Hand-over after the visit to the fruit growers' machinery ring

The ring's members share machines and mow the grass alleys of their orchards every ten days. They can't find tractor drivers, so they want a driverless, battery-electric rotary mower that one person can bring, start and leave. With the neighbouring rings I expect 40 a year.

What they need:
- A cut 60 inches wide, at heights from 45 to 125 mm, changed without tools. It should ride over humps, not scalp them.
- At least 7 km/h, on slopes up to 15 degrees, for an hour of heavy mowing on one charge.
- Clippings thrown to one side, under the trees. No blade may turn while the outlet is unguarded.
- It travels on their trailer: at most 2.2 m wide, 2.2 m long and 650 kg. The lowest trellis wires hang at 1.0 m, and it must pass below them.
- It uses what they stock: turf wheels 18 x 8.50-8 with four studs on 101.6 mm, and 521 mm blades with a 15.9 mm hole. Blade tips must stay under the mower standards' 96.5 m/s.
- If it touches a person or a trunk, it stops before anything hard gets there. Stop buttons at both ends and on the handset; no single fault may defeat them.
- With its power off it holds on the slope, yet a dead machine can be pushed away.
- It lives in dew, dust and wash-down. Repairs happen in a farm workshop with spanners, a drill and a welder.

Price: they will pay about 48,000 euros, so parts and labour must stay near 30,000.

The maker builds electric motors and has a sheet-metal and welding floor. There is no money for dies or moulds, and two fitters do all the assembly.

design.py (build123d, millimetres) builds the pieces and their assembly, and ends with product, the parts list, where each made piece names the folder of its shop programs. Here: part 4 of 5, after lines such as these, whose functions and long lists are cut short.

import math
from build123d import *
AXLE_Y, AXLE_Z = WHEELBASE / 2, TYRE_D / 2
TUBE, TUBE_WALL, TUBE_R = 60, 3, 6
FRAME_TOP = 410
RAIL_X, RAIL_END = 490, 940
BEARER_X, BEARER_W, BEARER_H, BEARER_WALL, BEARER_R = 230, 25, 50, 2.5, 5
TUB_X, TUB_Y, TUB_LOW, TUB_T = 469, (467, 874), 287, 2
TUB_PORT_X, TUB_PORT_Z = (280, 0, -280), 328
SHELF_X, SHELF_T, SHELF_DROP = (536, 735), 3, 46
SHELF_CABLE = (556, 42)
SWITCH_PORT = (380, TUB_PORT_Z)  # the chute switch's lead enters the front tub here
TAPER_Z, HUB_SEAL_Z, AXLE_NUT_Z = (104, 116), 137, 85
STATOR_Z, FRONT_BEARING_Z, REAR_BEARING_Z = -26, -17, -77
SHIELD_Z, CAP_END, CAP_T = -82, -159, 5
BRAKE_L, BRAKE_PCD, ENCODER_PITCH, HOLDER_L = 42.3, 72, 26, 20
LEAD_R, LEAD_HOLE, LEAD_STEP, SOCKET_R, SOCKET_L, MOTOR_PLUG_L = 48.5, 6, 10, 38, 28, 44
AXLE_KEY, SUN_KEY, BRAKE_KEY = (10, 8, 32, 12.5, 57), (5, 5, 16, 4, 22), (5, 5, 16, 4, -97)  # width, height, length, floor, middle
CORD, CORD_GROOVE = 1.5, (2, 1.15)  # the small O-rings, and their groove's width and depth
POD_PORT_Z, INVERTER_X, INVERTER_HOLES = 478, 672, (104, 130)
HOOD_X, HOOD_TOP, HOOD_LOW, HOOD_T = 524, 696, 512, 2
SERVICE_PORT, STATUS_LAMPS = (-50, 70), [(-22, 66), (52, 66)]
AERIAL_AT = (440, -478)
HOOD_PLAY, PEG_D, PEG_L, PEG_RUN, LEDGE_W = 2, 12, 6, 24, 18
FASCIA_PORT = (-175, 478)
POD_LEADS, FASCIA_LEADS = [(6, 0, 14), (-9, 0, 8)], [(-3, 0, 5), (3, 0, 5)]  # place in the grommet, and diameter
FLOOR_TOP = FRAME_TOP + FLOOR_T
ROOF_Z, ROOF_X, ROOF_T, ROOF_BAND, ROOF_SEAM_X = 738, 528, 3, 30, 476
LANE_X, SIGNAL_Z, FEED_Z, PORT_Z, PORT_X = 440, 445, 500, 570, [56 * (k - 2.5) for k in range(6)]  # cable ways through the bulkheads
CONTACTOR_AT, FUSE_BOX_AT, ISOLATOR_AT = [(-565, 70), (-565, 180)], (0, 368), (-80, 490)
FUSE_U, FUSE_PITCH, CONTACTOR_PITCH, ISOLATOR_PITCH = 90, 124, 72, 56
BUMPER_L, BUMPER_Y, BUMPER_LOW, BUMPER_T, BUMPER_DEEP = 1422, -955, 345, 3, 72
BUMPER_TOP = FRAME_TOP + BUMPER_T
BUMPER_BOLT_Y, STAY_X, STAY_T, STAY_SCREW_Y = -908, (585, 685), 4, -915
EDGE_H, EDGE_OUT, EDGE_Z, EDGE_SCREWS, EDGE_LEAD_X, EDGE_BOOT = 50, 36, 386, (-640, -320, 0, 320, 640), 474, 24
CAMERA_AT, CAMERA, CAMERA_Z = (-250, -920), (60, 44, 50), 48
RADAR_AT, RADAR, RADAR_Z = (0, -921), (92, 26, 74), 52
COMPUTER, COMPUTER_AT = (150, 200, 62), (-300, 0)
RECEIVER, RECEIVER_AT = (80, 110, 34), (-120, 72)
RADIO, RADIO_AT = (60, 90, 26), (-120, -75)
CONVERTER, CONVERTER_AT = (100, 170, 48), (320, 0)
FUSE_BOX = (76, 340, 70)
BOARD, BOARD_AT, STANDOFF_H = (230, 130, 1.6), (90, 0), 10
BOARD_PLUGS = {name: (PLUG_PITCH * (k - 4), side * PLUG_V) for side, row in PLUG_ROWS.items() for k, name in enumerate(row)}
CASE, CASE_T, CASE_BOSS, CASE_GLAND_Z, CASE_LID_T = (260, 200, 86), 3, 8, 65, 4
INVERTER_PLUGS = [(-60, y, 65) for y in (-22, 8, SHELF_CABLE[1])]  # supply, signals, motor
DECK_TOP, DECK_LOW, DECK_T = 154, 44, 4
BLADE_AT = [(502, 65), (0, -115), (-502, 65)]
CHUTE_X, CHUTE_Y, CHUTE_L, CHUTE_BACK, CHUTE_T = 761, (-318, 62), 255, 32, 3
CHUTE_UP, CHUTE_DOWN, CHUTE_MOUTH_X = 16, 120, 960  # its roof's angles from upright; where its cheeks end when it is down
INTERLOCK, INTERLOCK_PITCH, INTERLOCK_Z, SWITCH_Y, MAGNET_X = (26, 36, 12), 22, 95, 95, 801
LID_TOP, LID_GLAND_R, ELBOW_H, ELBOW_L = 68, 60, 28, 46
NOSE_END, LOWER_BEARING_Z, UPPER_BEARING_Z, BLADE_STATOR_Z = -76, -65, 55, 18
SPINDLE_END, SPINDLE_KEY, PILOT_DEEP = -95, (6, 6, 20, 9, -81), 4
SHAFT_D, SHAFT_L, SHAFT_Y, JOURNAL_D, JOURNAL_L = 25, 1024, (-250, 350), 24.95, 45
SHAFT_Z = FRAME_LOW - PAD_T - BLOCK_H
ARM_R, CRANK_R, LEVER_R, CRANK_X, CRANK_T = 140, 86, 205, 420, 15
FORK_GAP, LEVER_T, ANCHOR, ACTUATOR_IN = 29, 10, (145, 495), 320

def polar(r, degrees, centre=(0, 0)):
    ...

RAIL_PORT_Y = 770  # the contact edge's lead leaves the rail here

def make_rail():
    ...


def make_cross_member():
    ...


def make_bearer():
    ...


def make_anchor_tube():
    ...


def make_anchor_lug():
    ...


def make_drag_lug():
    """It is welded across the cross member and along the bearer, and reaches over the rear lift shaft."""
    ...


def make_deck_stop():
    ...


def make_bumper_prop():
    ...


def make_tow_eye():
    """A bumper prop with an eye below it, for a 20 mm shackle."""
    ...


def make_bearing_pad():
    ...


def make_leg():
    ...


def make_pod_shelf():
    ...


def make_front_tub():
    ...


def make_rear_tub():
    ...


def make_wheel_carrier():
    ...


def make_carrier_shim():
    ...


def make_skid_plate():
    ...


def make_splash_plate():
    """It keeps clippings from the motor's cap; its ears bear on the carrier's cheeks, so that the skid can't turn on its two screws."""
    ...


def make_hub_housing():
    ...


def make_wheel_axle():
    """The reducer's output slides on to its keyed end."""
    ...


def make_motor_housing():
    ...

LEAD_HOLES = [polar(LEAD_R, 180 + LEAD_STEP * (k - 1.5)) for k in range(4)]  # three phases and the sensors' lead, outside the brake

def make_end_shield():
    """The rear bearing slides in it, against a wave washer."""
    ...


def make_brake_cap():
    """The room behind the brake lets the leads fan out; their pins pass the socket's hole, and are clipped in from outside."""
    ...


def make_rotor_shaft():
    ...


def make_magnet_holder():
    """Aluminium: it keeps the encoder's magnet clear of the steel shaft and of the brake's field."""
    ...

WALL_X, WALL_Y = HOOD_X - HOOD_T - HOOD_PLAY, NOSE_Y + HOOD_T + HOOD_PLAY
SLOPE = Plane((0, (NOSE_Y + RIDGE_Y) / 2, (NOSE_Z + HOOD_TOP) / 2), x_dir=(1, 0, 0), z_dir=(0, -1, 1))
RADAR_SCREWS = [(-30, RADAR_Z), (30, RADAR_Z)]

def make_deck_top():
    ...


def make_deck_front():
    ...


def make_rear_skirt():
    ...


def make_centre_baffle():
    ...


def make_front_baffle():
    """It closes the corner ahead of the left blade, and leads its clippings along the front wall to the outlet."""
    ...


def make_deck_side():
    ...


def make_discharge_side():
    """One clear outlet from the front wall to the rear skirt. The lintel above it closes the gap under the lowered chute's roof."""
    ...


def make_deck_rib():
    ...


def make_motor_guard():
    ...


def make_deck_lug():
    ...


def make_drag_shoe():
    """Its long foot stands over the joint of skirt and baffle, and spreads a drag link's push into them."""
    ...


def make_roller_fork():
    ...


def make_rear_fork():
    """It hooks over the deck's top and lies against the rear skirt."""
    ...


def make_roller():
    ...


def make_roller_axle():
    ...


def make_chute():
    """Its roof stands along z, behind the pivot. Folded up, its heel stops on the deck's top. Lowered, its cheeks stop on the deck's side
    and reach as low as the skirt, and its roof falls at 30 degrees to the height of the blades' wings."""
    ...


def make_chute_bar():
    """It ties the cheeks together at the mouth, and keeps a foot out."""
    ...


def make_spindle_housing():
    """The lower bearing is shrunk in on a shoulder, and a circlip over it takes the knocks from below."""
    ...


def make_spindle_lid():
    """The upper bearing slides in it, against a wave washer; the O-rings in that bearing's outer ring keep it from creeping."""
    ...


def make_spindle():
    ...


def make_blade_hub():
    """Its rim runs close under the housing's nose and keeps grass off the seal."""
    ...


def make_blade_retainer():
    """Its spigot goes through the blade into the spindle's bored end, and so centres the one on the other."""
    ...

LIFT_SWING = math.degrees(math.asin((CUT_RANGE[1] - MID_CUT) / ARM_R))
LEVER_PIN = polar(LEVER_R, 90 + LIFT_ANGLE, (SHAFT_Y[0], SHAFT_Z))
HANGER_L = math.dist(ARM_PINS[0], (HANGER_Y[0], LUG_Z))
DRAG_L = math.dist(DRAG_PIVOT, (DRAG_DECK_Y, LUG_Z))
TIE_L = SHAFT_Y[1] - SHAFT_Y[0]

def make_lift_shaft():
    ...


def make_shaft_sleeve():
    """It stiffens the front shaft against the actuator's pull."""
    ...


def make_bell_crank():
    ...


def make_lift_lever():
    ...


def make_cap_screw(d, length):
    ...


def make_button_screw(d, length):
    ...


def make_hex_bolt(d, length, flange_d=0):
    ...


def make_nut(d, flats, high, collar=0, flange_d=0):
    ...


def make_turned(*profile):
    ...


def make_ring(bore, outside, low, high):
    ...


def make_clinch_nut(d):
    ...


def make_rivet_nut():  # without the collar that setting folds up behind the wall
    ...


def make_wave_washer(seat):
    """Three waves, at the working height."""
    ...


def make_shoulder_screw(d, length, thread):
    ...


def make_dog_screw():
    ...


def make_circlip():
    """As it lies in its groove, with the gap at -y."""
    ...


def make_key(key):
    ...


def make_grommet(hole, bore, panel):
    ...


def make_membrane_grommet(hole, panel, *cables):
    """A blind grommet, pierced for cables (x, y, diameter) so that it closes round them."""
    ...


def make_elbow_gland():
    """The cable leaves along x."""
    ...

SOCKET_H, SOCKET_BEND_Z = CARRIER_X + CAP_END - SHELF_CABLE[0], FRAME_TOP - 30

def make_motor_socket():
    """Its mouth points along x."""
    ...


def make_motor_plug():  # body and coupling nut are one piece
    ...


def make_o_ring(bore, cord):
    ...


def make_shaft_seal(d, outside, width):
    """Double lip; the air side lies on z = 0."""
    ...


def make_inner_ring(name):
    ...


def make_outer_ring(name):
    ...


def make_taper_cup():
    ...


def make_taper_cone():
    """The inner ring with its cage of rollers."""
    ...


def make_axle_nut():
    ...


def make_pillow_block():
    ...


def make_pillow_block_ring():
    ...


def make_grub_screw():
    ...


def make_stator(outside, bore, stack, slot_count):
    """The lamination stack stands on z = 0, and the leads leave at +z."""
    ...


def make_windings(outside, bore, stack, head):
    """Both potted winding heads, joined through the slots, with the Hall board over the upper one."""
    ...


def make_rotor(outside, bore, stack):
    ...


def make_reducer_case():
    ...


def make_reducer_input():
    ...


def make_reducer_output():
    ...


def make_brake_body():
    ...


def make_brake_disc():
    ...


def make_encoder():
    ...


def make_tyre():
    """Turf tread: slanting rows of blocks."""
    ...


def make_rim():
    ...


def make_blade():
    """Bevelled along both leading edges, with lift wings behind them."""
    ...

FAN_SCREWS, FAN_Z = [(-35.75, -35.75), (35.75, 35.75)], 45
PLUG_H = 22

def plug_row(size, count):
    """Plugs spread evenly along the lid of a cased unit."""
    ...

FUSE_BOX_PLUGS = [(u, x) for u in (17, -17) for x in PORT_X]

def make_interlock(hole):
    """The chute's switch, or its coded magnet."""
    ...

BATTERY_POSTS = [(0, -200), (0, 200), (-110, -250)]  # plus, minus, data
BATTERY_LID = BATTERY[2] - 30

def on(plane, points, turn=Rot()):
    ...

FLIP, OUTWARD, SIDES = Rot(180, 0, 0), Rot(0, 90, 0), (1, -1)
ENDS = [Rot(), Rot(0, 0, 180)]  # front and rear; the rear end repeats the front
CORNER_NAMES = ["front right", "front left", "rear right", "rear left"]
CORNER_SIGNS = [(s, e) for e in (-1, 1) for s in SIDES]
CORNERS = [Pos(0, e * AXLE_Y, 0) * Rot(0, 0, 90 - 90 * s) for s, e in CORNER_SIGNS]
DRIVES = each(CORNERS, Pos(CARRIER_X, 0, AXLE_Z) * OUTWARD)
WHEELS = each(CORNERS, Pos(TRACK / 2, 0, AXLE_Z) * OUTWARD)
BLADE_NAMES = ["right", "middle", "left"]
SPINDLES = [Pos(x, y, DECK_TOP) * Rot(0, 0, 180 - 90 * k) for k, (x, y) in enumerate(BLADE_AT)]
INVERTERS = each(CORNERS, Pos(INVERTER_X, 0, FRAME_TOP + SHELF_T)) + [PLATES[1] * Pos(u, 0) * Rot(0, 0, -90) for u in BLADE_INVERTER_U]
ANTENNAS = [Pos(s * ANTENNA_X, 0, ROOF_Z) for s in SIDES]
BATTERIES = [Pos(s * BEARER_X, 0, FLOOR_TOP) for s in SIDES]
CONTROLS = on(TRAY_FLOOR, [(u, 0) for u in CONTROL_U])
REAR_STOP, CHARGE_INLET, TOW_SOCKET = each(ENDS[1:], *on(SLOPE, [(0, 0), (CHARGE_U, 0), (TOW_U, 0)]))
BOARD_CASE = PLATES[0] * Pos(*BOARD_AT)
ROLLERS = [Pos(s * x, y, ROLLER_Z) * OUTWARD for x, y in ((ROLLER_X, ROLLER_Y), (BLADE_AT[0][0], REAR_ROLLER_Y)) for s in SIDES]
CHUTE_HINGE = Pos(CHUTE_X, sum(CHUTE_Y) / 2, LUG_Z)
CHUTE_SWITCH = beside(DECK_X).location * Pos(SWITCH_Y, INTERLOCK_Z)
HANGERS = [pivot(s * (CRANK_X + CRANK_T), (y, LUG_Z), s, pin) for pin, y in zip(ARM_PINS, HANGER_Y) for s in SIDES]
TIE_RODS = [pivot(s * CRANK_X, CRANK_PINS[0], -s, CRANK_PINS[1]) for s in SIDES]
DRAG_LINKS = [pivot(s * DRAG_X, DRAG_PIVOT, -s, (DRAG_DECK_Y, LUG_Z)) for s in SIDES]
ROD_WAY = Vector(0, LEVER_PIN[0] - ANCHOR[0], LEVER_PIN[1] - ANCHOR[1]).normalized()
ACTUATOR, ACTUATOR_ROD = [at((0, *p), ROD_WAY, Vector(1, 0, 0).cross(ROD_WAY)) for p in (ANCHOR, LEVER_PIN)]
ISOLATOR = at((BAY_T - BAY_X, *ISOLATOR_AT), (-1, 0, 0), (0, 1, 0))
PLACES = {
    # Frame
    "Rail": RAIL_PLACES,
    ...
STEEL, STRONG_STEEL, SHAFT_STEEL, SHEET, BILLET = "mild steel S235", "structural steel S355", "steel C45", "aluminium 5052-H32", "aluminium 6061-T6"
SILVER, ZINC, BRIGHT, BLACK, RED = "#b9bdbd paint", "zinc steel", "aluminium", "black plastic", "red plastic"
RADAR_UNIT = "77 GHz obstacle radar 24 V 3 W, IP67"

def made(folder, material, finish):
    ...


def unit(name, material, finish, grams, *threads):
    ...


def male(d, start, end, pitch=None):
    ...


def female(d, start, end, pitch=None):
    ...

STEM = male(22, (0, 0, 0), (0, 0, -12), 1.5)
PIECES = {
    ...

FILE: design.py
    "Panel nut": unit("hex lock nut M22 x 1.5", "pa6", "grey plastic", 3, female(22, (0, 0, 0), (0, 0, 3.5), 1.5)),
    "Status lamp": unit("panel LED indicator 8 mm, 24 V 0.3 W", "brass", "dark grey plastic", 5, male(8, (0, 0, 0), (0, 0, -20), 0.75)),
    "Lamp nut": unit("hex lock nut M8 x 0.75", "brass", "nickel", 1, female(8, (0, 0, 0), (0, 0, 2), 0.75)),
    "Aerial": unit("whip aerial 900 MHz on a bulkhead mount", "sheathed wire", BLACK, 30, male(12, (0, 0, 0), (0, 0, -20), 1)),
    "Aerial nut": unit("hex lock nut M12x1, 15 across flats, 2.5 high", "brass", "nickel", 2, female(12, (0, 0, 0), (0, 0, 2.5), 1)),
    "Charge inlet": unit("charging inlet 60 V 60 A with cap", "PA6-GF30 V0", BLACK, 140, male(40, (0, 0, 0), (0, 0, -20), 1.5)),
    "Tow socket": unit("keyed 2-pole panel socket 24 V 10 A with cap, 22 mm hole, IP67", "pa6", BLACK, 20, STEM),
    "Inlet nut": unit("hex lock nut M40x1.5, 46 across flats, 5 high", "brass", "nickel", 24, female(40, (0, 0, 0), (0, 0, 5), 1.5)),
    # Bumpers
    "Bumper beam": made("bumper_beam", SHEET, BRIGHT),
    "Sensor nut": {"bought": "CLINCH M5"},
    "Crush tube": made("crush_tube", STEEL, ZINC),
    "Bumper washer": {"bought": "ISO7089 M8"},
    "Bumper bolt": {"bought": "ISO4017 M8x80"},
    "Bumper nut": {"bought": "ISO7040 M8"},
    "Bumper stay": made("bumper_stay", STEEL, ZINC),
    "Stay nut": {"bought": "CLINCH M6"},
    "Stay screw": {"bought": "ISO7380 M6x12"},
    "Contact edge": unit("safety contact edge 50 x 36 on its carrier rail, 1422 long, 8k2 end resistor", "rubber EPDM on aluminium", "black rubber", 1500,
                         *[female(5, (x, 0, 0), (x, -11, 0)) for x in EDGE_SCREWS]),
    "Edge screw": {"bought": "ISO7380 M5x12"},
    "Camera bracket": made("camera_bracket", "stainless steel 304", "bright steel"),
    "Camera": unit("vehicle camera with infrared lamps, 24 V 3 W, IP69K", "zinc alloy", "black paint", 220,
                   *[female(4, (s * 30, 0, 0), (s * 21, 0, 0)) for s in SIDES]),
    "Camera screw": {"bought": "ISO4762 M4x8"},
    "Radar bracket": made("radar_bracket", SHEET, BRIGHT),
    "Radar case": unit(RADAR_UNIT, "aluminium", BRIGHT, 240, *[female(5, (x, 0, 0), (x, -11, 0)) for x, _ in RADAR_SCREWS]),
    "Radar face": unit(RADAR_UNIT, "PBT-GF30", BLACK, 20),
    "Radar screw": {"bought": "ISO7380 M5x12"},
    "Sensor screw": {"bought": "ISO7380 M5x8"},
}


# Bodies, joins and joints

def copies(*pieces, share=(0, 1)):
    """The copies' names; with share (k, n), only the k-th of n equal runs of each piece."""
    k, n = share
    return [f"{piece}-{i + 1}" for piece in pieces for i in range(len(PLACES[piece]) * k // n, len(PLACES[piece]) * (k + 1) // n)]


def place_of(copy):
    piece, _, number = copy.rpartition("-")
    return PLACES[piece][int(number) - 1]


def spot(frame, x=0, y=0, z=0):
    return [round(v, 3) for v in (frame * Pos(x, y, z)).position]


def joined(how, pieces, hosts):
    """Shares the copies of pieces evenly among those of hosts."""
    pieces, hosts = [copies(p) if isinstance(p, str) else p for p in (pieces, hosts)]
    count = max(len(pieces), len(hosts))
    return [[pieces[k * len(pieces) // count], hosts[k * len(hosts) // count], how] for k in range(count)]


WHEEL_PARTS = ["Wheel axle", "Taper cone", "Axle nut", "Axle key", "Reducer output", "Wheel stud", "Wheel nut", "Rim", "Tyre"]
ROTOR_PARTS = ["Rotor shaft", "Wheel rotor", "Front motor bearing inner", "Rear motor bearing inner", "Rotor key", "Reducer input", "Brake disc", "Magnet holder",
               "Encoder magnet"]
BLADE_PARTS = ["Spindle", "Blade rotor", "Lower spindle bearing inner", "Upper spindle bearing inner", "Spindle key", "Blade hub", "Blade", "Blade retainer", "Blade bolt"]
DECK_WELDMENT = ["Deck front", "Rear skirt", "Centre baffle", "Discharge side", "Deck side", "Deck rib", "Motor guard", "Deck lug", "Drag shoe"]
DECK_PARTS = ["Deck top", *DECK_WELDMENT, "Front baffle", "Baffle screw", "Roller fork", "Rear fork", "Roller axle", "Roller screw", "Chute pin", "Friction washer",
              "Chute switch", "Switch screw", "Eccentric", "Eccentric bolt", "Spindle housing", "Spindle bolt", "Spindle set screw", "Spindle circlip",
              "Spindle lid", "Lid screw", "Spindle gland", "Blade stator", "Blade windings", "Lower spindle bearing outer", "Upper spindle bearing outer", "Spindle seal",
              "Spindle wave washer", "Lid O-ring"]
HANDS = ["right", "left"]
PIN, DRAG_PIN = copies("Link pin"), copies("Drag pin")

BODIES = {
    "chassis": ["Rail-1"],
    **{f"{name} wheel": copies(*WHEEL_PARTS, share=(k, 4)) for k, name in enumerate(CORNER_NAMES)},
    **{f"{name} rotor": copies(*ROTOR_PARTS, share=(k, 4)) for k, name in enumerate(CORNER_NAMES)},
    "front shaft": (copies("Lift shaft", "Bell crank", "Pillow block ring", "Grub screw", share=(0, 2)) + copies("Shaft sleeve", "Lift lever")
                    + PIN[0:2] + PIN[4:8:2] + ["Actuator pin-2", "Actuator washer-2", "Actuator nut-2"]),
    "rear shaft": copies("Lift shaft", "Bell crank", "Pillow block ring", "Grub screw", share=(1, 2)) + PIN[2:4] + PIN[5:8:2],
    **{f"{name} hanger": copies("Hanger", "Hanger bush", share=(k, 4)) for k, name in enumerate(CORNER_NAMES)},
    **{f"{hand} tie rod": copies("Tie rod", "Link bush", share=(k, 2)) for k, hand in enumerate(HANDS)},
    **{f"{hand} drag link": copies("Drag link", "Drag bush", share=(k, 2)) for k, hand in enumerate(HANDS)},
    "actuator": ["Actuator case-1"],
    "actuator rod": ["Actuator rod-1"],
    "deck": copies(*DECK_PARTS) + DRAG_PIN[1::2],
    **{f"{name} blade": copies(*BLADE_PARTS, share=(k, 3)) for k, name in enumerate(BLADE_NAMES)},
    **{f"{name} roller": [f"Roller-{k + 1}"] for k, name in enumerate(CORNER_NAMES)},
    "chute": copies("Chute", "Chute bar", "Bar screw", "Chute magnet", "Magnet screw"),
}

RAILS, TUBS, BULKHEADS = copies("Rail"), copies("Front tub", "Rear tub"), copies("Front bulkhead", "Rear bulkhead")
FRAME_NUTS, HOOD_SIDES = copies("Frame nut"), [f"{side}-{k}" for k in (1, 2) for side in ("Hood side", "Hood side left")]
# Screws in tapped holes and press nuts take a medium thread locker
JOINS = [
    # MIG welds of the frame
    *[[member, rail, "weld"] for member in copies("Cross member") + TUBS for rail in RAILS],
    *[[bearer, other, "weld"] for bearer in copies("Bearer") for other in ("Cross member-1", "Cross member-3", "Anchor tube-1")],
    *joined("weld", "Anchor lug", "Anchor tube"), *joined("weld", "Drag lug", ["Cross member-3"]), *joined("weld", "Bearing pad", RAILS * 2),
    *joined("weld", "Leg", RAILS * 2), *joined("weld", "Leg", "Pod shelf"), *joined("weld", "Cross member", TUBS),
    *joined("weld", "Drag lug", "Bearer"), *joined("weld", "Deck stop", "Rail"),
    *joined("weld", "Bumper prop", ["Cross member-2"]), *joined("weld", "Tow eye", ["Cross member-4"]),
    # MIG welds of the deck and the lift shafts
    *joined("weld", copies(*DECK_WELDMENT), "Deck top"), *joined("weld", copies("Roller fork", "Discharge side", "Deck side"), "Deck front"),
    *joined("weld", "Rear skirt", copies("Discharge side", "Deck side")), *joined("weld", "Rear fork", "Deck top"), *joined("weld", "Rear fork", "Rear skirt"),
    *joined("weld", "Bell crank", "Lift shaft"), *joined("weld", copies("Lift lever") + ["Bell crank-1", "Bell crank-2"], "Shaft sleeve"),
    # TIG welds of the aluminium bodywork
    *joined("weld", BULKHEADS + copies("Bay side", "Isolator side"), "Battery floor"),
    *[[side, bulkhead, "weld"] for side in copies("Bay side", "Isolator side") for bulkhead in BULKHEADS],
    *joined("weld", "Hood side", copies("Front hood", "Rear hood")), *joined("weld", "Hood side left", copies("Front hood", "Rear hood")),
    *joined("weld", "Control tray", "Front hood"),
    # Seats of the wheel drives and spindles
    *joined("press", "Taper cup", "Hub housing"), *joined("press", "Taper cone", "Wheel axle"), *joined("press", "Hub seal", "Hub housing"),
    *joined("press", "Wheel stud", "Wheel axle"),
    *joined("glue", "Wheel stator", "Motor housing"), *joined("glue", "Wheel rotor", "Rotor shaft"),
    *joined("press", "Front motor bearing inner", "Rotor shaft"), *joined("press", "Front motor bearing outer", "Motor housing"),
    *joined("press", "Rear motor bearing inner", "Rotor shaft"),
    *joined("glue", "Magnet holder", "Rotor shaft"), *joined("glue", "Encoder magnet", "Magnet holder"),
    *joined("glue", "Blade stator", "Spindle housing"), *joined("glue", "Blade rotor", "Spindle"),
    *joined("press", "Lower spindle bearing inner", "Spindle"), *joined("press", "Lower spindle bearing outer", "Spindle housing"),
    *joined("press", "Upper spindle bearing inner", "Spindle"),
    *joined("press", "Spindle seal", "Spindle housing"), *joined("snap", "Spindle circlip", "Spindle housing"),
    # Bushes
    *joined("press", "Hanger bush", "Hanger"), *joined("press", "Link bush", "Tie rod"), *joined("press", "Drag bush", "Drag link"),
    # Fittings in tube and sheet
    *joined("crimp", FRAME_NUTS[:16], "Rail"), *joined("crimp", FRAME_NUTS[16:22], ["Cross member-2", "Cross member-4"]), *joined("crimp", FRAME_NUTS[22:], "Bearer"),
    *joined("press", "Shelf nut", "Pod shelf"), *joined("press", "Vent nut", "Pod shelf"), *joined("press", "Skid nut", "Skid plate"),
    *joined("press", copies("Floor nut", "Battery nut"), "Battery floor"), *joined("press", "Keeper nut", BULKHEADS), *joined("press", "Beacon nut", "Roof"),
    *joined("press", "Latch nut", HOOD_SIDES), *joined("press", "Sensor nut", "Bumper beam"), *joined("press", "Stay nut", "Bumper stay"),
    *joined("crimp", "Pod nut", "Vent plate"), *joined("press", "Hood nut", "Bay wall"), *joined("press", "Roof nut", copies("Bay side", "Isolator side")),
    *joined("glue", "Hood seal", BULKHEADS), *joined("snap", "Bulkhead grommet", BULKHEADS), *joined("snap", "Tub grommet", "Rear tub"),
    *joined("snap", copies("Port grommet")[:8], "Front bulkhead"), *joined("snap", copies("Port grommet")[8:], "Rear bulkhead"),
    *joined("snap", "Shelf grommet", "Pod shelf"), *joined("snap", "Wall grommet", "Bay wall"), *joined("snap", "Fascia grommet", "Bay wall"),
    *joined("snap", "Rail grommet", "Rail"), *joined("snap", "Switch grommet", "Front tub"),
    *joined("linked", "Key ring", "Ignition key"), *joined("linked", "Spare key", "Key ring"),
    *joined("glue", copies("Lever wiper", "Lug wiper"), "Battery floor"),
    *joined("clamp", "Contact block", ["Key switch-1", "Stop button-1", "Push button-1", "Push button-2", "Stop button-2"]),
]


def hinge(moves, base, point, axis=(1, 0, 0), **more):
    return {"name": moves, "type": "hinge", "on": base, "moves": moves, "at": point, "axis": axis, **more}


def loop(first, second, point):
    return {"between": [first, second], "at": point, "axis": [1, 0, 0]}


def stroke_at(degrees):
    """How far the actuator's rod stands from its drawn place when the lift arms are this far below level."""
    return round(math.dist(ANCHOR, polar(LEVER_R, 90 + degrees, (SHAFT_Y[0], SHAFT_Z))) - math.dist(ANCHOR, LEVER_PIN), 1)


SHAFTS = ["front shaft", "rear shaft"]
JOINTS = [
    *[hinge(f"{name} wheel", "chassis", spot(drive, z=sum(TAPER_Z) / 2)) for name, drive in zip(CORNER_NAMES, DRIVES)],
    *[hinge(f"{name} rotor", "chassis", spot(drive, z=STATOR_Z)) for name, drive in zip(CORNER_NAMES, DRIVES)],
    hinge("actuator", "chassis", (0, *ANCHOR)),
    {"name": "lift", "type": "slide", "on": "actuator", "moves": "actuator rod", "at": (0, *ANCHOR), "axis": list(ROD_WAY),
     "range": [stroke_at(-LIFT_SWING), stroke_at(LIFT_SWING)]},
    *[hinge(shaft, "chassis", (0, y, SHAFT_Z)) for shaft, y in zip(SHAFTS, SHAFT_Y)],
    *[hinge(f"{hand} tie rod", "front shaft", spot(rod, z=6)) for hand, rod in zip(HANDS, TIE_RODS)],
    *[hinge(f"{hand} drag link", "chassis", spot(bar, z=6)) for hand, bar in zip(HANDS, DRAG_LINKS)],
    hinge("deck", "right drag link", spot(DRAG_LINKS[0], DRAG_L, 0, 6)),
    *[hinge(f"{name} hanger", SHAFTS[k // 2], spot(HANGERS[k], HANGER_L, 0, 6)) for k, name in enumerate(CORNER_NAMES)],
    *[hinge(f"{name} blade", "deck", spot(spindle), (0, 0, 1)) for name, spindle in zip(BLADE_NAMES, SPINDLES)],
    *[hinge(f"{name} roller", "deck", spot(roller)) for name, roller in zip(CORNER_NAMES, ROLLERS)],
    hinge("chute", "deck", spot(CHUTE_HINGE), (0, 1, 0), range=[0, CHUTE_DOWN - CHUTE_UP], holds_by=["Friction washer-1", "Chute-1"]),
]
LOOPS = [
    loop("actuator rod", "front shaft", (0, *LEVER_PIN)),
    *[loop(f"{hand} tie rod", "rear shaft", spot(rod, TIE_L, 0, 6)) for hand, rod in zip(HANDS, TIE_RODS)],
    *[loop(f"{name} hanger", "deck", spot(hanger, z=6)) for name, hanger in zip(CORNER_NAMES, HANGERS)],
    loop("left drag link", "deck", spot(DRAG_LINKS[1], DRAG_L, 0, 6)),
]


# Order of assembly

ALONG, BACK = (0, 0, 1), (0, 0, -1)


def heading(frame, way):
    return [round(v, 5) for v in (frame * Pos(*way)).position - frame.position]


def fit(names, way=ALONG, travel=40):
    """Steps for copies that each come from `way` in their own frame; those that come the same way share a step."""
    steps = {}
    for name in copies(names) if isinstance(names, str) else names:
        steps.setdefault(tuple(heading(place_of(name), way)), []).append(name)
    return [{"put": put, "from": list(way), "travel": travel} for way, put in steps.items()]


def bring(names, way, travel):
    """One step for a unit or a group, which comes from `way` in the product's frame."""
    return [{"put": copies(names) if isinstance(names, str) else names, "from": list(way), "travel": travel}]


def start(*names):
    return [{"put": list(names)}]


def aside(name, steps, way, travel):
    return [{"group": name, "steps": steps}, *bring([f"@{name}"], way, travel)]


def drive_steps(k):
    def of(*pieces):
        return copies(*pieces, share=(k, 4))

    out, inward = heading(DRIVES[k], ALONG), heading(DRIVES[k], BACK)
    axle = start(*of("Wheel axle")) + fit(of("Wheel stud"), BACK, 120)
    inner_bearing, outer_bearing = map(list, zip(of("Taper cup"), of("Taper cone")))
    # A sleeve backs the outer cone through the open housing while the axle is pressed in; the inner bearing follows, with the axle's flange on the anvil
    hub = (start(*of("Hub housing")) + bring(outer_bearing, out, 40) + bring(of("Hub seal"), out, 20) + aside(f"axle {k + 1}", axle, out, 120)
           + bring(inner_bearing, inward, 120) + bring(of("Axle nut"), inward, 100)
           + [{"put": of("Axle key"), "path": [heading(DRIVES[k], (12, 0, 0)), heading(DRIVES[k], (0, 0, -90))]}]
           + bring(of("Reducer case", "Reducer input", "Reducer output"), inward, 90) + fit(of("Reducer screw"), travel=100))
    rotor = (start(*of("Rotor shaft")) + bring(of("Wheel rotor"), inward, 120)
             + bring(of("Front motor bearing inner", "Front motor bearing outer"), out, 60)
             + bring(of("Rear motor bearing inner", "Rear motor bearing outer"), inward, 70) + fit(of("Rotor key")[:1], travel=20)
             + bring(of("Magnet holder"), inward, 20) + bring(of("Encoder magnet"), inward, 10))
    cap = (start(*of("Brake cap")) + bring(of("Encoder"), out, 90) + fit(of("Encoder screw"), travel=20) + fit(of("Motor socket"), travel=20))
    shield = start(*of("End shield")) + bring(of("Shield O-ring"), out, 10)
    motor = (start(*of("Motor housing")) + bring(of("Wheel stator", "Wheel windings"), inward, 70) + fit(of("Motor set screw"))
             + aside(f"rotor {k + 1}", rotor, inward, 120)
             + bring(of("Motor wave washer"), inward, 80) + aside(f"shield {k + 1}", shield, inward, 90) + fit(of("Rotor key")[1:], travel=80)
             + bring(of("Brake body", "Brake disc"), inward, 80) + fit(of("Brake screw"), travel=80) + bring(of("Cap O-ring"), inward, 80)
             + aside(f"cap {k + 1}", cap, inward, 90) + fit(of("Cap screw"), travel=130))
    # The spigot gets its O-ring once it is through the carrier's cut hole
    drive = (start(*of("Wheel carrier")) + aside(f"motor {k + 1}", motor, inward, 210) + bring(of("Spigot O-ring"), out, 40)
             + aside(f"hub {k + 1}", hub, out, 40) + fit(of("Hub bolt"), travel=210)
             + sheet_with(*of("Skid plate"), [of("Skid nut")], BACK, 80) + fit(of("Skid screw"), travel=20)
             + fit(of("Splash plate"), BACK, 20) + fit(of("Splash screw"), travel=20))
    return (aside(f"drive {k + 1}", drive, out, 220) + bring(of("Carrier shim")[:2], inward, 160) + bring(of("Carrier shim")[2:], inward, 50)
            + fit(of("Carrier bolt"), travel=30)
            + [{"put": of("Motor plug"), "path": [heading(PLACES["Motor plug"][k], (0, 0, 10)), heading(DRIVES[k], (0, 0, -45)), [0, 0, -240]]}])


def spindle_steps(k):
    def of(*pieces):
        return copies(*pieces, share=(k, 3))

    shaft = (start(*of("Spindle")) + bring(of("Blade rotor"), ALONG, 60)
             + bring(of("Upper spindle bearing inner", "Upper spindle bearing outer"), ALONG, 20))
    # A sleeve bears on the lower bearing's inner ring while the spindle is pressed in
    motor = (start(*of("Spindle housing")) + bring(of("Lower spindle bearing inner", "Lower spindle bearing outer"), ALONG, 130) + fit(of("Spindle circlip"), travel=120)
             + bring(of("Blade stator", "Blade windings"), ALONG, 60) + fit(of("Spindle set screw")) + aside(f"shaft {k + 1}", shaft, ALONG, 170)
             + [{"put": of("Spindle key"), "path": [heading(SPINDLES[k], (6, 0, 0)), [0, 0, -40]]}]
             + bring(of("Spindle wave washer", "Lid O-ring"), ALONG, 20) + fit(of("Spindle lid"), travel=30) + fit(of("Lid screw"), travel=30)
             + fit(of("Spindle gland"), travel=20) + fit(of("Spindle seal"), BACK, 40) + fit(of("Blade hub"), BACK, 40))
    return (aside(f"spindle {k + 1}", motor, ALONG, 180) + fit(of("Spindle bolt"), travel=130) + fit(of("Blade"), BACK, 40)
            + fit(of("Blade retainer"), BACK, 20) + fit(of("Blade bolt"), travel=50))


def shaft_steps(k):
    levers = [step for lever, s in zip(copies("Lift lever"), SIDES) for step in bring([lever], (s, 0, 0), 520)]
    steps = start(f"Lift shaft-{k + 1}") + (fit("Shaft sleeve", travel=950) + levers if k == 0 else [])
    for pieces in (["Bell crank"], ["Pillow block", "Pillow block ring"]):
        for j, s in enumerate(SIDES):
            steps += bring(copies(*pieces, share=(2 * k + j, 4)), (s, 0, 0), 110)
    return aside(SHAFTS[k] + " with its bearings", steps + fit(copies("Grub screw", share=(k, 2))), BACK, 420)


def link_steps(name, bushes, pins, travel=25):
    return aside(name.lower(), start(name) + fit(bushes, BACK, 15), heading(place_of(name), ALONG), travel) + fit(pins, travel=50)


def sheet_with(name, fittings, way, travel):
    return aside(name.lower(), start(name) + [step for names in fittings for step in fit(names, travel=15)], way, travel)


def inverter_steps(k):
    def of(piece):
        return copies(piece, share=(k, len(INVERTERS)))

    return aside(f"inverter {k + 1}", start(*of("Inverter")) + fit(of("Fan"), travel=10) + fit(of("Fan screw")), ALONG, 100)


def pod_steps(k):
    steps = []
    for j, way in enumerate((-1, 1)):
        steps += sheet_with(f"Vent plate-{2 * k + j + 1}", [copies("Pod nut", share=(2 * k + j, 8))], heading(CORNERS[k], (0, way, 0)), 20)
    return steps


def bumper_steps(k):
    def of(*pieces):
        return copies(*pieces, share=(k, 2))

    ahead = heading(ENDS[k], (0, -1, 0))
    radar = start(*of("Radar bracket")) + bring(of("Radar case", "Radar face"), ahead, 10) + fit(of("Radar screw"), travel=50)
    beam = (start(*of("Bumper beam")) + fit(of("Sensor nut"), travel=80) + bring(of("Contact edge"), ahead, 80) + fit(of("Edge screw"), travel=90)
            + fit(of("Camera bracket"), travel=10) + aside(f"radar {k + 1}", radar, ALONG, 10)
            + fit(copies("Sensor screw", share=(k, 4)) + copies("Sensor screw", share=(k + 2, 4)), travel=100)
            + fit(of("Camera"), travel=50) + fit(of("Camera screw"), travel=15))
    return aside(f"bumper {k + 1}", beam, ahead, 80)


def hood_steps(k):
    skin = ["Front hood-1", "Rear hood-1"][k]
    steps = start(skin)
    for j, s in enumerate(SIDES, 2 * k):
        steps += sheet_with(HOOD_SIDES[j], [copies("Latch nut", share=(j, 4))], heading(ENDS[k], (s, 0, -1)), 220)
    if k == 0:
        steps += (fit("Control tray", BACK, 300) + fit(["Sounder-1", "Stop button-1", *copies("Push button", "Service port", "Status lamp", "Aerial")], travel=60)
                  + bring(copies("Key switch", "Ignition key"), SLOPE.z_dir, 60) + fit(copies("Panel nut")[:-2] + copies("Lamp nut", "Aerial nut"), travel=300)
                  + fit(copies("Contact block")[:-1], BACK, 300))
    else:
        steps += (fit(["Stop button-2", "Charge inlet-1", "Tow socket-1"]) + fit(copies("Panel nut")[-2:] + copies("Inlet nut"), travel=300)
                  + fit(copies("Contact block")[-1:], BACK, 300))
    return [{"group": f"hood {k + 1}", "steps": steps}, {"put": [f"@hood {k + 1}"], "path": [heading(ENDS[k], (0, -PEG_RUN, PEG_RUN)), [0, 0, 340]]}]


FRAME_STEPS = (start("Rail-1") + bring("Cross member", (-1, 0, 0), 20) + bring(["Rail-2"], (-1, 0, 0), 20) + fit("Bearer", travel=70) + fit("Anchor tube")
               + bring("Anchor lug", ALONG, 20) + bring(copies("Drag lug", "Bearing pad", "Deck stop"), BACK, 30) + fit("Leg", (1, 0, 0), 80)
               + bring("Bumper prop", (0, -1, 0), 70) + bring("Tow eye", (0, 1, 0), 70)
               + [step for k in range(4) for step in sheet_with(f"Pod shelf-{k + 1}", [copies("Shelf nut", "Vent nut", share=(k, 4))], ALONG, 60)]
               + fit(TUBS, BACK, 200) + fit(FRAME_NUTS, travel=25))
CHUTE_STEPS = start("Chute-1") + bring("Chute bar", ALONG, 70) + fit("Bar screw", travel=30) + fit("Chute magnet", travel=20) + fit("Magnet screw", travel=20)
DECK_STEPS = (start("Deck top-1") + bring(copies("Deck front", "Centre baffle"), BACK, 20) + bring("Rear skirt", BACK, 120)
              + bring(copies("Discharge side", "Deck side"), BACK, 170) + bring(copies("Deck rib", "Motor guard", "Deck lug", "Drag shoe"), ALONG, 20)
              + bring("Roller fork", (0, -1, 0), 40) + bring("Rear fork", (0, 1, 0), 70) + bring("Front baffle", BACK, 130) + fit("Baffle screw", travel=80)
              + [step for k in range(3) for step in spindle_steps(k)]
              + [step for k, (_, e) in enumerate(CORNER_SIGNS, 1)
                 for step in aside(f"roller {k}", start(f"Roller axle-{k}") + fit([f"Roller-{k}"], travel=140), (0, e, 0), 80)]
              + fit("Roller screw", travel=30) + fit("Chute switch", travel=20) + fit("Switch screw", travel=30)
              + aside("deflector", CHUTE_STEPS, ALONG, 100) + fit("Friction washer", travel=20) + fit("Chute pin"))
BAY_STEPS = (start("Battery floor-1") + fit(copies("Floor nut", "Battery nut"), travel=15)
             + [step for k in (0, 1) for step in sheet_with(BULKHEADS[k], [copies("Keeper nut", share=(k, 2))], ALONG, 20)]
             + sheet_with("Bay side-1", [copies("Roof nut", share=(0, 2))], (1, 0, 0), 50)
             + sheet_with("Isolator side-1", [copies("Roof nut", share=(1, 2))], (-1, 0, 0), 50) + fit(copies("Hood seal", "Bulkhead grommet", "Port grommet"), travel=15)
             + bring("Keeper", ALONG, 170) + fit("Keeper screw", travel=15)
             + [{"put": ["Isolator-1"], "path": [[70, 0, 0], [0, 0, 320]]}] + fit("Isolator screw", travel=20)
             + fit(copies("Contactor", "Fuse box"), travel=340) + fit(copies("Power screw", "Fuse box screw"), travel=340))
CONTROL_STEPS = (start("Control plate-1") + fit(copies("Computer", "RTK receiver", "Radio", "Converter", "Board case"), travel=20) + fit("Module screw", travel=100)
                 + fit("Case gland", travel=70) + fit("Standoff", travel=100) + fit("Safety board", travel=90) + fit("Board screw", travel=90)
                 + fit("Case lid", travel=20) + fit("Case screw", travel=30))
INVERTER_STEPS = start("Inverter plate-1") + [step for k in (4, 5, 6) for step in inverter_steps(k)] + fit(copies("Inverter screw")[16:], travel=100)
ROOF_STEPS = (start("Roof-1") + fit("Beacon nut", travel=160) + [step for k in (0, 1) for step in bring(copies("Antenna base", "Antenna dome", share=(k, 2)), ALONG, 30)]
              + fit("Antenna screw", travel=160) + bring(copies("Beacon base", "Beacon lens"), ALONG, 40) + fit("Beacon screw", travel=130))
ORDER = [
    *FRAME_STEPS, *fit(copies("Shelf grommet", "Rail grommet", "Tub grommet", "Switch grommet"), travel=15),
    *[step for k in range(4) for step in drive_steps(k)],
    *[step for k in range(4) for step in inverter_steps(k)], *fit(copies("Inverter screw")[:16], travel=110),
    *[step for k in range(4) for step in pod_steps(k)],
    *[step for k in range(4) for step in sheet_with(f"Bumper stay-{k + 1}", [copies("Stay nut", share=(k, 4))], ALONG, 60)],
    *fit(copies("Vent screw", "Stay bolt"), travel=20),
    *fit("Pod cover", travel=300), *fit("Pod screw", travel=20),
    *shaft_steps(0), *shaft_steps(1), *fit("Block bolt", travel=60),
    *[step for k in (0, 1) for step in link_steps(f"Tie rod-{k + 1}", copies("Link bush", share=(k, 2)), PIN[4 + 2 * k:6 + 2 * k])],
    *aside("battery bay", BAY_STEPS, ALONG, 130), *fit("Floor screw", travel=340), *fit(copies("Lever wiper", "Lug wiper"), travel=340),
    *bring(copies("Actuator case", "Actuator rod"), ALONG, 270), *fit("Actuator pin", travel=80), *fit("Actuator washer", travel=30),
    *fit("Actuator nut", travel=30),
    *fit("Battery", travel=340), *fit("Battery bolt", travel=340), *fit("Main fuse", travel=130), *fit("Fuse screw", travel=130),
    # The chassis stands on trestles, without its wheels, while the deck is raised under it
    *aside("mowing deck", DECK_STEPS, BACK, 350),
    *[step for k in range(4) for step in link_steps(f"Hanger-{k + 1}", [f"Hanger bush-{k + 1}"], [PIN[k], f"Eccentric-{k + 1}"], 12)],
    *fit("Eccentric bolt", travel=50),
    *[step for k in (0, 1) for step in link_steps(f"Drag link-{k + 1}", copies("Drag bush", share=(k, 2)), DRAG_PIN[2 * k:2 * k + 2])],
    *aside("controls", CONTROL_STEPS, ALONG, 460), *aside("blade inverters", INVERTER_STEPS, ALONG, 460), *fit("Plate screw", travel=30),
    *[step for k in (0, 1) for step in sheet_with(f"Bay wall-{k + 1}", [copies(p, share=(k, 2)) for p in ("Hood nut", "Wall grommet", "Fascia grommet")], ALONG, 340)],
    *fit("Wall screw", travel=340), *fit("Hood peg", travel=20), *fit("Hood screw", travel=20),
    *fit("Crush tube", (0, -1, 0), 50), *bumper_steps(0), *bumper_steps(1), *fit("Bumper washer", travel=15), *fit("Bumper bolt", travel=90),
    *fit(copies("Bumper nut", "Stay screw")),
    *hood_steps(0), *hood_steps(1), *fit("Latch", (1, 0, 0), 40), *fit("Latch screw"),
    *bring("Spare key", SLOPE.z_dir, 90), {"put": ["Key ring-1"], "in_place": "threaded"},
    *aside("roof", ROOF_STEPS, ALONG, 150), *fit("Roof screw", travel=20),
    *[step for k in range(4) for step in bring(copies("Rim", "Tyre", share=(k, 4)), heading(WHEELS[k], ALONG), 200)], *fit("Wheel nut", travel=100),
]


# Cables

def cable(d, *corners, finish="black rubber", body="chassis", beyond=None):
    """A run from corner to corner, bent to 3.4 diameters. `beyond` is (k, body): from the k-th corner on, that body carries it."""
    corners = [Vector(c) for c in corners]
    ways = [(b - a).normalized() for a, b in zip(corners, corners[1:])]
    marks = [(0, corners[0], ways[0])]
    for k, (before, after) in enumerate(zip(ways, ways[1:]), 1):
        half = math.radians(before.get_angle(after) / 2)
        reach, bulge = 3.4 * d * math.tan(half), 3.4 * d * (1 / math.cos(half) - 1)
        marks += [(k, corners[k] - before * reach, before)]
        marks += [(k, corners[k] + (after - before).normalized() * bulge, (before + after).normalized())] * (half > 0.3)
        marks += [(k, corners[k] + after * reach, after)]
    marks += [(len(ways), corners[-1], ways[-1])]
    return {"d": d, "finish": finish, "through": [[beyond[1] if beyond and k >= beyond[0] else body, [round(v, 2) for v in point], [round(v, 4) for v in way]]
                                                  for k, point, way in marks]}


def rising(plug, z):
    """A plug that points up, and the corner above it."""
    return [plug, (*plug[:2], z)]


def falling(plug, z):
    return rising(plug, z)[::-1]


def through(frame, *points):
    return [spot(frame, *p) for p in points]


def plugs_of(piece, size, points):
    return through(PLACES[piece][0], *[(*p, size[2] + PLUG_H) for p in points])


def from_board(name, z=None, x=None):
    """From a plug of the safety board out through its gland, and from there up to z."""
    u, v = BOARD_PLUGS[name]
    run = through(BOARD_CASE, (u, v, CASE_BOSS + STANDOFF_H + BOARD[2]), (u, v, CASE_GLAND_Z), (u, math.copysign(CASE[1] / 2 + 54, v), CASE_GLAND_Z))
    return run + [(run[-1][0] if x is None else x, run[-1][1], z)] * (z is not None)


def to_board(*plug):
    return from_board(*plug)[::-1]


HOT = "#e8620c plastic"
ON_COMPUTER, ON_RECEIVER, ON_RADIO, ON_CONVERTER = [plugs_of(piece, size, plug_row(size, count)) for piece, size, count in (
    ("Computer", COMPUTER, 7), ("RTK receiver", RECEIVER, 3), ("Radio", RADIO, 2), ("Converter", CONVERTER, 2))]
ON_FUSE_BOX = plugs_of("Fuse box", FUSE_BOX, FUSE_BOX_PLUGS)
FRONT_ROW, REAR_ROW = ON_FUSE_BOX[:6], ON_FUSE_BOX[6:]
POST_Z, LINK_Z, FUSE_TOP, CONTACTOR_TOP = [FLOOR_TOP + z for z in (BATTERY_LID + PLUG_H, BATTERY_LID + 19, BATTERY_LID + 48, 72)]
(LEFT_X, FIRST_Y), (_, SECOND_Y) = CONTACTOR_AT
PLUS_Y, MINUS_Y = BATTERY_POSTS[0][1], BATTERY_POSTS[1][1]
ISOLATOR_POSTS = through(ISOLATOR, (-16, 0, -54), (16, 0, -54))


def main_circuit():
    (into, out), turn, fused = ISOLATOR_POSTS, LEFT_X + 68, BEARER_X - FUSE_U
    return [cable(16, *run, finish=HOT) for run in (
        *[[(s * (BEARER_X - 13), PLUS_Y, LINK_Z), (s * (fused + 50), PLUS_Y, LINK_Z)] for s in SIDES],
        [(fused - 50, PLUS_Y, LINK_Z), (50 - fused, PLUS_Y, LINK_Z)],
        [(BEARER_X - 13, MINUS_Y, LINK_Z), (13 - BEARER_X, MINUS_Y, LINK_Z)],
        [(32 - fused, PLUS_Y - 10, FUSE_TOP - 3), (32 - fused, PLUS_Y - 100, FUSE_TOP - 3), (turn, PLUS_Y - 100, FUSE_TOP - 3), (turn, *into[1:]), into],
        [out, (turn, *out[1:]), (turn, FIRST_Y - 14, CONTACTOR_TOP - 3), (LEFT_X + 9, FIRST_Y - 14, CONTACTOR_TOP - 3)],
        [(LEFT_X, FIRST_Y + 23, CONTACTOR_TOP - 3), (LEFT_X, SECOND_Y - 23, CONTACTOR_TOP - 3)],
        [*rising((LEFT_X, SECOND_Y + 14, CONTACTOR_TOP), 605), (-LANE_X, FRONT_ROW[1][1], 605), *falling(FRONT_ROW[1], 605)],
        [(BEARER_X, MINUS_Y + 13, LINK_Z), (BEARER_X, MINUS_Y + 80, LINK_Z), *falling(FRONT_ROW[4], LINK_Z)])
    ] + [cable(16, *rising((LEFT_X, FIRST_Y - 14, CONTACTOR_TOP), 672), *falling(FRONT_ROW[2], 672), finish=HOT),
         cable(8, *rising(FRONT_ROW[3], 605), (PORT_X[3], -310, 605), (PORT_X[5], -370, PORT_Z), (PORT_X[5], -480, PORT_Z), *falling(ON_CONVERTER[1], 540), finish=HOT),
         cable(14, *rising(REAR_ROW[2], PORT_Z), (PORT_X[2], 560, PORT_Z), (90, 560, 500), (90, 690, 500), *through(CHARGE_INLET, (0, 0, -160), (0, 0, -20)), finish=HOT)]


def on_lane(s, u, w, *ys):
    """Corners in one of the two signal lanes that run beside the batteries."""
    return [(s * (LANE_X + u), y, SIGNAL_Z + w) for y in ys]

def wheel_cables(k):
    (s, e), pod, drive = CORNER_SIGNS[k], CORNERS[k], DRIVES[k]
    feed, signal, motor = [(INVERTER_X + x, y, FRAME_TOP + SHELF_T + z) for x, y, z in INVERTER_PLUGS]
    upper, lower = [POD_PORT_Z + z for z, _, _ in POD_LEADS]
    feed_in = through(pod, (WALL_X + 22, 0, upper), (feed[0] - 20, *feed[1:]), feed)
    signal_in = through(pod, (WALL_X + 22, 0, lower), (signal[0] - 20, *signal[1:]), signal)
    plug = f"{CORNER_NAMES[k]} pod"
    if e < 0:
        feed_run = [*rising(FRONT_ROW[5 * (s > 0)], PORT_Z), (s * LANE_X, FRONT_ROW[0][1], FEED_Z), (s * LANE_X, -470, FEED_Z), (s * LANE_X, -AXLE_Y, upper)]
        signal_run = [*from_board(plug, lower), (s * (LANE_X - 60), -AXLE_Y - 10, lower), (s * (LANE_X - 20), -AXLE_Y, lower)]
    else:
        feed_run = [*rising(REAR_ROW[5 * (s > 0)], PORT_Z), (s * PORT_X[5], AXLE_Y, PORT_Z), (s * LANE_X, AXLE_Y, upper)]
        signal_run = [*from_board(plug, SIGNAL_Z + 2), *on_lane(s, 8, 2, -493, 470), (s * (LANE_X + 8), AXLE_Y, lower)]
    pins, brake = CAP_END + 6, SHIELD_Z - BRAKE_L
    stator_leads = [through(drive, (x + 6, 0.6 * y, pins), (x + 6, 0.6 * y, pins + 6), (x, y, brake - 5), (x, y, STATOR_Z - 39)) for x, y in LEAD_HOLES]
    return [cable(14, *feed_run, *feed_in, finish=HOT), cable(8, *signal_run, *signal_in),
            cable(16, *through(pod, motor, (SHELF_CABLE[0], *motor[1:]), (*SHELF_CABLE, SOCKET_BEND_Z)), spot(PLACES["Motor plug"][k], z=MOTOR_PLUG_L)),
            *[cable(4.3, *lead) for lead in stator_leads],
            cable(3.5, *through(drive, (4 - SOCKET_R, 4, pins), (4 - SOCKET_R, 4, brake))),
            cable(2.5, *through(drive, (5 - SOCKET_R, -4, pins), (5 - SOCKET_R, -4, pins + 13), (-12, -4, pins + 13), (-12, -4, CAP_END + CAP_T + 3.5)))]


def blade_cables(k):
    inverter, spindle, x = INVERTERS[4 + k], SPINDLES[k], TUB_PORT_X[k]
    feed, _, motor = through(inverter, *INVERTER_PLUGS)
    source, out_z = REAR_ROW[(4, 3, 1)[k]], LID_TOP + ELBOW_H
    z = DECK_TOP + out_z
    bow = [(x, BLADE_AT[k][1], z)] if x else [(-70, 130, z), (0, 40, z)]
    loop = [(x, SHAFT_Y[1] - 30, TUB_PORT_Z), (x + math.copysign(50, x), 215, z + 20)] if x else [(x, SHAFT_Y[1] - 30, TUB_PORT_Z), (-70, 215, z + 20)]
    return [cable(14, *rising(source, PORT_Z), (source[0], 505, PORT_Z), (feed[0], 505, feed[2]), feed, finish=HOT),
            cable(17, motor, (x, motor[1] - 20, motor[2]), (x, TUB_Y[0] + 25, TUB_PORT_Z), *loop, *bow, spot(spindle, LID_GLAND_R + 4, 0, out_z), beyond=(4, "deck")),
            cable(13.5, *through(spindle, (LID_GLAND_R, 0, out_z), (LID_GLAND_R, 0, BLADE_STATOR_Z + 35)), body="deck")]


def blade_signals():
    plugs, y = [spot(inverter, *INVERTER_PLUGS[1]) for inverter in INVERTERS[4:]], 560
    ends = [[[(x + u, v, z), (x + u, y, z), (x + u, y, z + 50)] for u in (4, -4)] for x, v, z in plugs]
    return [cable(6, *from_board("blades", SIGNAL_Z - 8), *on_lane(1, -4, -8, -485, y), (ends[0][0][2][0], y, SIGNAL_Z - 8), *ends[0][0][1::-1]),
            *[cable(6, *ends[k][1], *ends[k + 1][0][::-1]) for k in (0, 1)]]


def sensor_cables(k):
    """Camera, radar and contact edge of one bumper."""
    end, (x, z), mast = ENDS[k], FASCIA_PORT, ON_COMPUTER[(0, 5)[k]:]
    drip_loop = [(x + 19, -914, z - 19), (x + 19, -910, z - 56), (x - 24, -904, z - 56), (x - 3, -900, z)]
    camera = through(end, (CAMERA_AT[0] + CAMERA[0] / 2, -916, z - 3), *drip_loop, (x - 3, -840 + 40 * k, z))
    radar_y, radar_z = RADAR_AT[1] - RADAR[1] / 2, BUMPER_TOP + RADAR_Z + 4
    radar = through(end, (RADAR_AT[0] - RADAR[0] / 2 - 48, radar_y, radar_z), (x + 50, radar_y, radar_z), (x + 3, radar_y, z - 18), (x + 3, -898, z), (x + 3, -820, z))
    rail_z = FRAME_TOP - TUBE / 2
    edge = through(end, (EDGE_LEAD_X, BUMPER_Y + EDGE_BOOT, EDGE_Z), (EDGE_LEAD_X, BUMPER_BOLT_Y + 15, EDGE_Z), (RAIL_X - 4, -RAIL_PORT_Y, rail_z),
                   (LANE_X - 10, -RAIL_PORT_Y, rail_z))
    if k == 0:
        return [cable(5, *camera, *falling(mast[0], z)), cable(5, *radar, *falling(mast[1], z + 15)), cable(5, *edge, *to_board("front edge"))]
    return [cable(5, *camera, *on_lane(-1, -9, 5, 800, -455), (-385, -490, SIGNAL_Z + 5), *falling(mast[0], SIGNAL_Z + 5)),
            cable(5, *radar, *on_lane(-1, -2, 10, 820, -490), *falling(mast[1], SIGNAL_Z + 10)),
            cable(5, *edge, (10 - LANE_X, RAIL_PORT_Y, SIGNAL_Z - 5), *on_lane(-1, -9, -5, 700, -520), *to_board("rear edge", SIGNAL_Z - 5))]


def roof_and_bay_cables():
    data = through(BATTERIES[0], (*BATTERY_POSTS[2], POST_Z - FLOOR_TOP)) + through(BATTERIES[1], (*BATTERY_POSTS[2], POST_Z - FLOOR_TOP))
    coil_z = SIGNAL_Z - 9

    def forward(port, z):
        return [(PORT_X[port], -385, z), (PORT_X[port], -385, PORT_Z)]

    switch = spot(CHUTE_SWITCH, 0, INTERLOCK[1] / 2, INTERLOCK[2] / 2)
    (x, z), over = SWITCH_PORT, DECK_TOP + 12
    return [*[cable(5, *rising(spot(ANTENNAS[1 - k], z=-20), 698 - 8 * k), *forward(k, 698 - 8 * k), (PORT_X[k], -470, PORT_Z), *falling(ON_RECEIVER[2 - k], 540))
              for k in (0, 1)],
            cable(6, *rising((0, 0, ROOF_Z), 708), *forward(2, 708), *to_board("beacon", PORT_Z, PORT_X[2])),
            cable(8, *from_board("actuator", PORT_Z, PORT_X[3]), (PORT_X[3], -160, PORT_Z), *through(ACTUATOR, (-46, 0, 215), (-46, 0, 155)), beyond=(5, "actuator")),
            cable(6, *rising((data[0][0], data[0][1] - 6, POST_Z), 680), *forward(4, 680), *to_board("batteries", PORT_Z, PORT_X[4])),
            cable(6, *rising((data[0][0], data[0][1] + 6, POST_Z), 683), *falling(data[1], 683)),
            cable(6, *from_board("contactors", 420), (-250, -510, 420), *on_lane(-1, 4, -9, -480, FIRST_Y + 10), (LEFT_X + 26, FIRST_Y + 10, coil_z)),
            cable(5, (LEFT_X, FIRST_Y + 28, coil_z), (LEFT_X, SECOND_Y - 28, coil_z)),
            cable(5, *from_board("chute"), (x, -500, z), (x, SHAFT_Y[0] + 60, z), (x, -40, over + 90), (x, -150, over), (680, -170, over), (680, SWITCH_Y, over),
                  *falling(switch, over), beyond=(6, "deck"))]


def control_cables():
    """The leads to the hood have slack for lifting it off."""
    def behind(frame, depth, u=0):
        return through(frame, (u, 0, -depth - 35), (u, 0, -depth))

    blocks, lamps = CONTROLS[1:], on(SLOPE, STATUS_LAMPS)
    return [cable(8, *rising(ON_CONVERTER[0], 420), *to_board("supply", 420)),
            cable(7, *from_board("computer", 425), *falling(ON_COMPUTER[3], 425)),
            cable(6, *rising(ON_COMPUTER[4], 404), *falling(ON_RECEIVER[0], 404)),
            cable(5, *from_board("radio", 400), *falling(ON_RADIO[1], 400)),
            cable(5, *rising((*AERIAL_AT, HOOD_TOP - 20), 620), (0, -620, 620), *falling(ON_RADIO[0], 520)),
            cable(5, *rising(ON_COMPUTER[2], 590), *behind(PLACES["Service port"][0], 20)),
            cable(9, *from_board("hood", 490), (130, -560, 520), (-20, -660, 505), *behind(blocks[1], 46)),
            *[cable(6, spot(a, 15, 0, -30), spot(b, -15, 0, -30)) for a, b in zip(blocks, blocks[1:])],
            cable(3, *through(blocks[1], (0, -19, -30), (0, -36, -30), (-128, -36, -55)), *behind(CONTROLS[0], 20)),
            *[cable(3, *through(block, (0, 19, -30), (0, 40, -30)), *behind(lamp, 20)) for block, lamp in zip(blocks[1:], lamps)],
            cable(6, *from_board("rear stop", 458), *on_lane(1, -7, 7, -520, 780), (20, 600, SIGNAL_Z + 7), *behind(REAR_STOP, 46)),
            cable(5, *from_board("tow", SIGNAL_Z - 9), *on_lane(1, 5, -9, -540, 800), (150, 600, SIGNAL_Z - 9), *behind(TOW_SOCKET, 20)),
            *[cable(3, *through(inverter, (0, -88, FAN_Z + 40), (0, -88, 102), (0, -55, 102), (0, -55, 88))) for inverter in INVERTERS]]


def placed(name, piece):
    return [place * piece for place in PLACES[name]]


if __name__ == "__main__":
    assembly = Compound(children=[
        *placed("Rail", make_rail()),  # Rail
        *placed("Cross member", make_cross_member()),  # Cross member
        *placed("Bearer", make_bearer()),  # Bearer
        *placed("Frame nut", make_rivet_nut()),  # Frame nut
        *placed("Anchor tube", make_anchor_tube()),  # Anchor tube
        *placed("Anchor lug", make_anchor_lug()),  # Anchor lug
        *placed("Drag lug", make_drag_lug()),  # Drag lug
        *placed("Deck stop", make_deck_stop()),  # Deck stop
        *placed("Bumper prop", make_bumper_prop()),  # Bumper prop
        *placed("Tow eye", make_tow_eye()),  # Tow eye
        *placed("Bearing pad", make_bearing_pad()),  # Bearing pad
        *placed("Leg", make_leg()),  # Leg
        *placed("Pod shelf", make_pod_shelf()),  # Pod shelf
        *placed("Shelf nut", make_clinch_nut(5)),  # Shelf nut
        *placed("Vent nut", make_clinch_nut(6)),  # Vent nut
        *placed("Front tub", make_front_tub()),  # Front tub
        *placed("Rear tub", make_rear_tub()),  # Rear tub
        *placed("Tub grommet", make_grommet(25, 19, 2)),  # Tub grommet
        *placed("Switch grommet", make_membrane_grommet(20, 2, (0, 0, 5))),  # Switch grommet
        *placed("Wheel carrier", make_wheel_carrier()),  # Wheel carrier
        *placed("Carrier shim", make_carrier_shim()),  # Carrier shim
        *placed("Carrier bolt", make_hex_bolt(10, 20, 22.3)),  # Carrier bolt
        *placed("Skid plate", make_skid_plate()),  # Skid plate
        *placed("Skid nut", make_clinch_nut(6)),  # Skid nut
        *placed("Skid screw", make_button_screw(6, 12)),  # Skid screw
        *placed("Splash plate", make_splash_plate()),  # Splash plate
        *placed("Splash screw", make_cap_screw(6, 10)),  # Splash screw
        *placed("Hub housing", make_hub_housing()),  # Hub housing
        *placed("Hub bolt", make_cap_screw(8, 30)),  # Hub bolt
        *placed("Taper cup", make_taper_cup()),  # Taper cup
        *placed("Taper cone", make_taper_cone()),  # Taper cone
        *placed("Hub seal", make_shaft_seal(50, 72, 8)),  # Hub seal
        *placed("Wheel axle", make_wheel_axle()),  # Wheel axle
        *placed("Axle nut", make_axle_nut()),  # Axle nut
        *placed("Axle key", make_key(AXLE_KEY)),  # Axle key
        *placed("Wheel stud", make_turned((0, -4), (9.5, -4, 1), (9.5, 0), (6.52, 0), (6.52, 11), (6, 12), (6, 34, 1), (0, 34))),  # Wheel stud
        *placed("Wheel nut", make_nut(12, 18, 12, flange_d=26)),  # Wheel nut
        *placed("Rim", make_rim()),  # Rim
        *placed("Tyre", make_tyre()),  # Tyre
        *placed("Reducer case", make_reducer_case()),  # Reducer case
        *placed("Reducer input", make_reducer_input()),  # Reducer input
        *placed("Reducer output", make_reducer_output()),  # Reducer output
        *placed("Reducer screw", make_cap_screw(8, 70)),  # Reducer screw
        *placed("Motor housing", make_motor_housing()),  # Motor housing
        *placed("Spigot O-ring", make_o_ring(113, 3)),  # Spigot O-ring
        *placed("Wheel stator", make_stator(115, 80, 30, 12)),  # Wheel stator
        *placed("Wheel windings", make_windings(115, 80, 30, 6.5)),  # Wheel windings
        *placed("Motor set screw", make_dog_screw()),  # Motor set screw
        *placed("Wheel rotor", make_rotor(78.8, 30, 30)),  # Wheel rotor
        *placed("Rotor shaft", make_rotor_shaft()),  # Rotor shaft
        *placed("Front motor bearing inner", make_inner_ring("6004")),  # Front motor bearing inner
        *placed("Front motor bearing outer", make_outer_ring("6004")),  # Front motor bearing outer
        *placed("Rear motor bearing inner", make_inner_ring("6003")),  # Rear motor bearing inner
        *placed("Rear motor bearing outer", make_outer_ring("6003")),  # Rear motor bearing outer
        *placed("Rotor key", make_key(SUN_KEY)),  # Rotor key
        *placed("Motor wave washer", make_wave_washer(35)),  # Motor wave washer
        *placed("End shield", make_end_shield()),  # End shield
        *placed("Shield O-ring", make_o_ring(112.6, CORD)),  # Shield O-ring
        *placed("Cap O-ring", make_o_ring(108, CORD)),  # Cap O-ring
        *placed("Brake body", make_brake_body()),  # Brake body
        *placed("Brake disc", make_brake_disc()),  # Brake disc
        *placed("Brake screw", make_cap_screw(4, 50)),  # Brake screw
        *placed("Magnet holder", make_magnet_holder()),  # Magnet holder
        *placed("Encoder magnet", make_turned((0, 0), (3, 0, 0.2), (3, 3, 0.2), (0, 3))),  # Encoder magnet
        *placed("Encoder", make_encoder()),  # Encoder
        *placed("Encoder screw", make_cap_screw(3, 10)),  # Encoder screw
        *placed("Brake cap", make_brake_cap()),  # Brake cap
        *placed("Cap screw", make_cap_screw(5, 25)),  # Cap screw
        *placed("Motor socket", make_motor_socket()),  # Motor socket
        *placed("Motor plug", make_motor_plug()),  # Motor plug
        *placed("Deck top", make_deck_top()),  # Deck top
        *placed("Deck front", make_deck_front()),  # Deck front
        *placed("Rear skirt", make_rear_skirt()),  # Rear skirt
        *placed("Centre baffle", make_centre_baffle()),  # Centre baffle
        *placed("Front baffle", make_front_baffle()),  # Front baffle
        *placed("Baffle screw", make_button_screw(8, 8)),  # Baffle screw
        *placed("Discharge side", make_discharge_side()),  # Discharge side
        *placed("Deck side", make_deck_side()),  # Deck side
        *placed("Deck rib", make_deck_rib()),  # Deck rib
        *placed("Motor guard", make_motor_guard()),  # Motor guard
        *placed("Deck lug", make_deck_lug()),  # Deck lug
        *placed("Drag shoe", make_drag_shoe()),  # Drag shoe
        *placed("Roller fork", make_roller_fork()),  # Roller fork
        *placed("Rear fork", make_rear_fork()),  # Rear fork
        *placed("Roller", make_roller()),  # Roller
        *placed("Roller axle", make_roller_axle()),  # Roller axle
        *placed("Roller screw", make_button_screw(10, 20)),  # Roller screw
        *placed("Chute", make_chute()),  # Chute
        *placed("Chute bar", make_chute_bar()),  # Chute bar
        *placed("Bar screw", make_button_screw(8, 16)),  # Bar screw
        *placed("Chute magnet", make_interlock(4)),  # Chute magnet
        *placed("Magnet screw", make_button_screw(4, 10)),  # Magnet screw
        *placed("Chute switch", make_interlock(4.5)),  # Chute switch
        *placed("Switch screw", make_button_screw(4, 16)),  # Switch screw
        *placed("Friction washer", make_ring(12.2, 18, CHUTE_T, 13)),  # Friction washer
        *placed("Chute pin", make_shoulder_screw(12, 12, 10)),  # Chute pin
        *placed("Spindle housing", make_spindle_housing()),  # Spindle housing
        *placed("Spindle bolt", make_cap_screw(8, 16)),  # Spindle bolt
        *placed("Spindle wave washer", make_wave_washer(47)),  # Spindle wave washer
        *placed("Lid O-ring", make_o_ring(150.2, CORD)),  # Lid O-ring
        *placed("Spindle lid", make_spindle_lid()),  # Spindle lid
        *placed("Lid screw", make_cap_screw(6, 20)),  # Lid screw
        *placed("Spindle gland", make_elbow_gland()),  # Spindle gland
        *placed("Blade stator", make_stator(150, 110, 25, 18)),  # Blade stator
        *placed("Blade windings", make_windings(150, 110, 25, 7.5)),  # Blade windings
        *placed("Spindle set screw", make_dog_screw()),  # Spindle set screw
        *placed("Blade rotor", make_rotor(108.8, 35, 25)),  # Blade rotor
        *placed("Spindle", make_spindle()),  # Spindle
        *placed("Lower spindle bearing inner", make_inner_ring("6205")),  # Lower spindle bearing inner
        *placed("Lower spindle bearing outer", make_outer_ring("6205")),  # Lower spindle bearing outer
        *placed("Spindle circlip", make_circlip()),  # Spindle circlip
        *placed("Upper spindle bearing inner", make_inner_ring("6204")),  # Upper spindle bearing inner
        *placed("Upper spindle bearing outer", make_outer_ring("6204")),  # Upper spindle bearing outer
        *placed("Spindle seal", make_shaft_seal(40, 62, 7)),  # Spindle seal
        *placed("Spindle key", make_key(SPINDLE_KEY)),  # Spindle key
        *placed("Blade hub", make_blade_hub()),  # Blade hub
        *placed("Blade", make_blade()),  # Blade
        *placed("Blade retainer", make_blade_retainer()),  # Blade retainer
        *placed("Blade bolt", make_hex_bolt(12, 40)),  # Blade bolt
        *placed("Lift shaft", make_lift_shaft()),  # Lift shaft
        *placed("Shaft sleeve", make_shaft_sleeve()),  # Shaft sleeve
        *placed("Bell crank", make_bell_crank()),  # Bell crank
        *placed("Lift lever", make_lift_lever()),  # Lift lever
        *placed("Pillow block", make_pillow_block()),  # Pillow block
        *placed("Pillow block ring", make_pillow_block_ring()),  # Pillow block ring
        *placed("Grub screw", make_grub_screw()),  # Grub screw
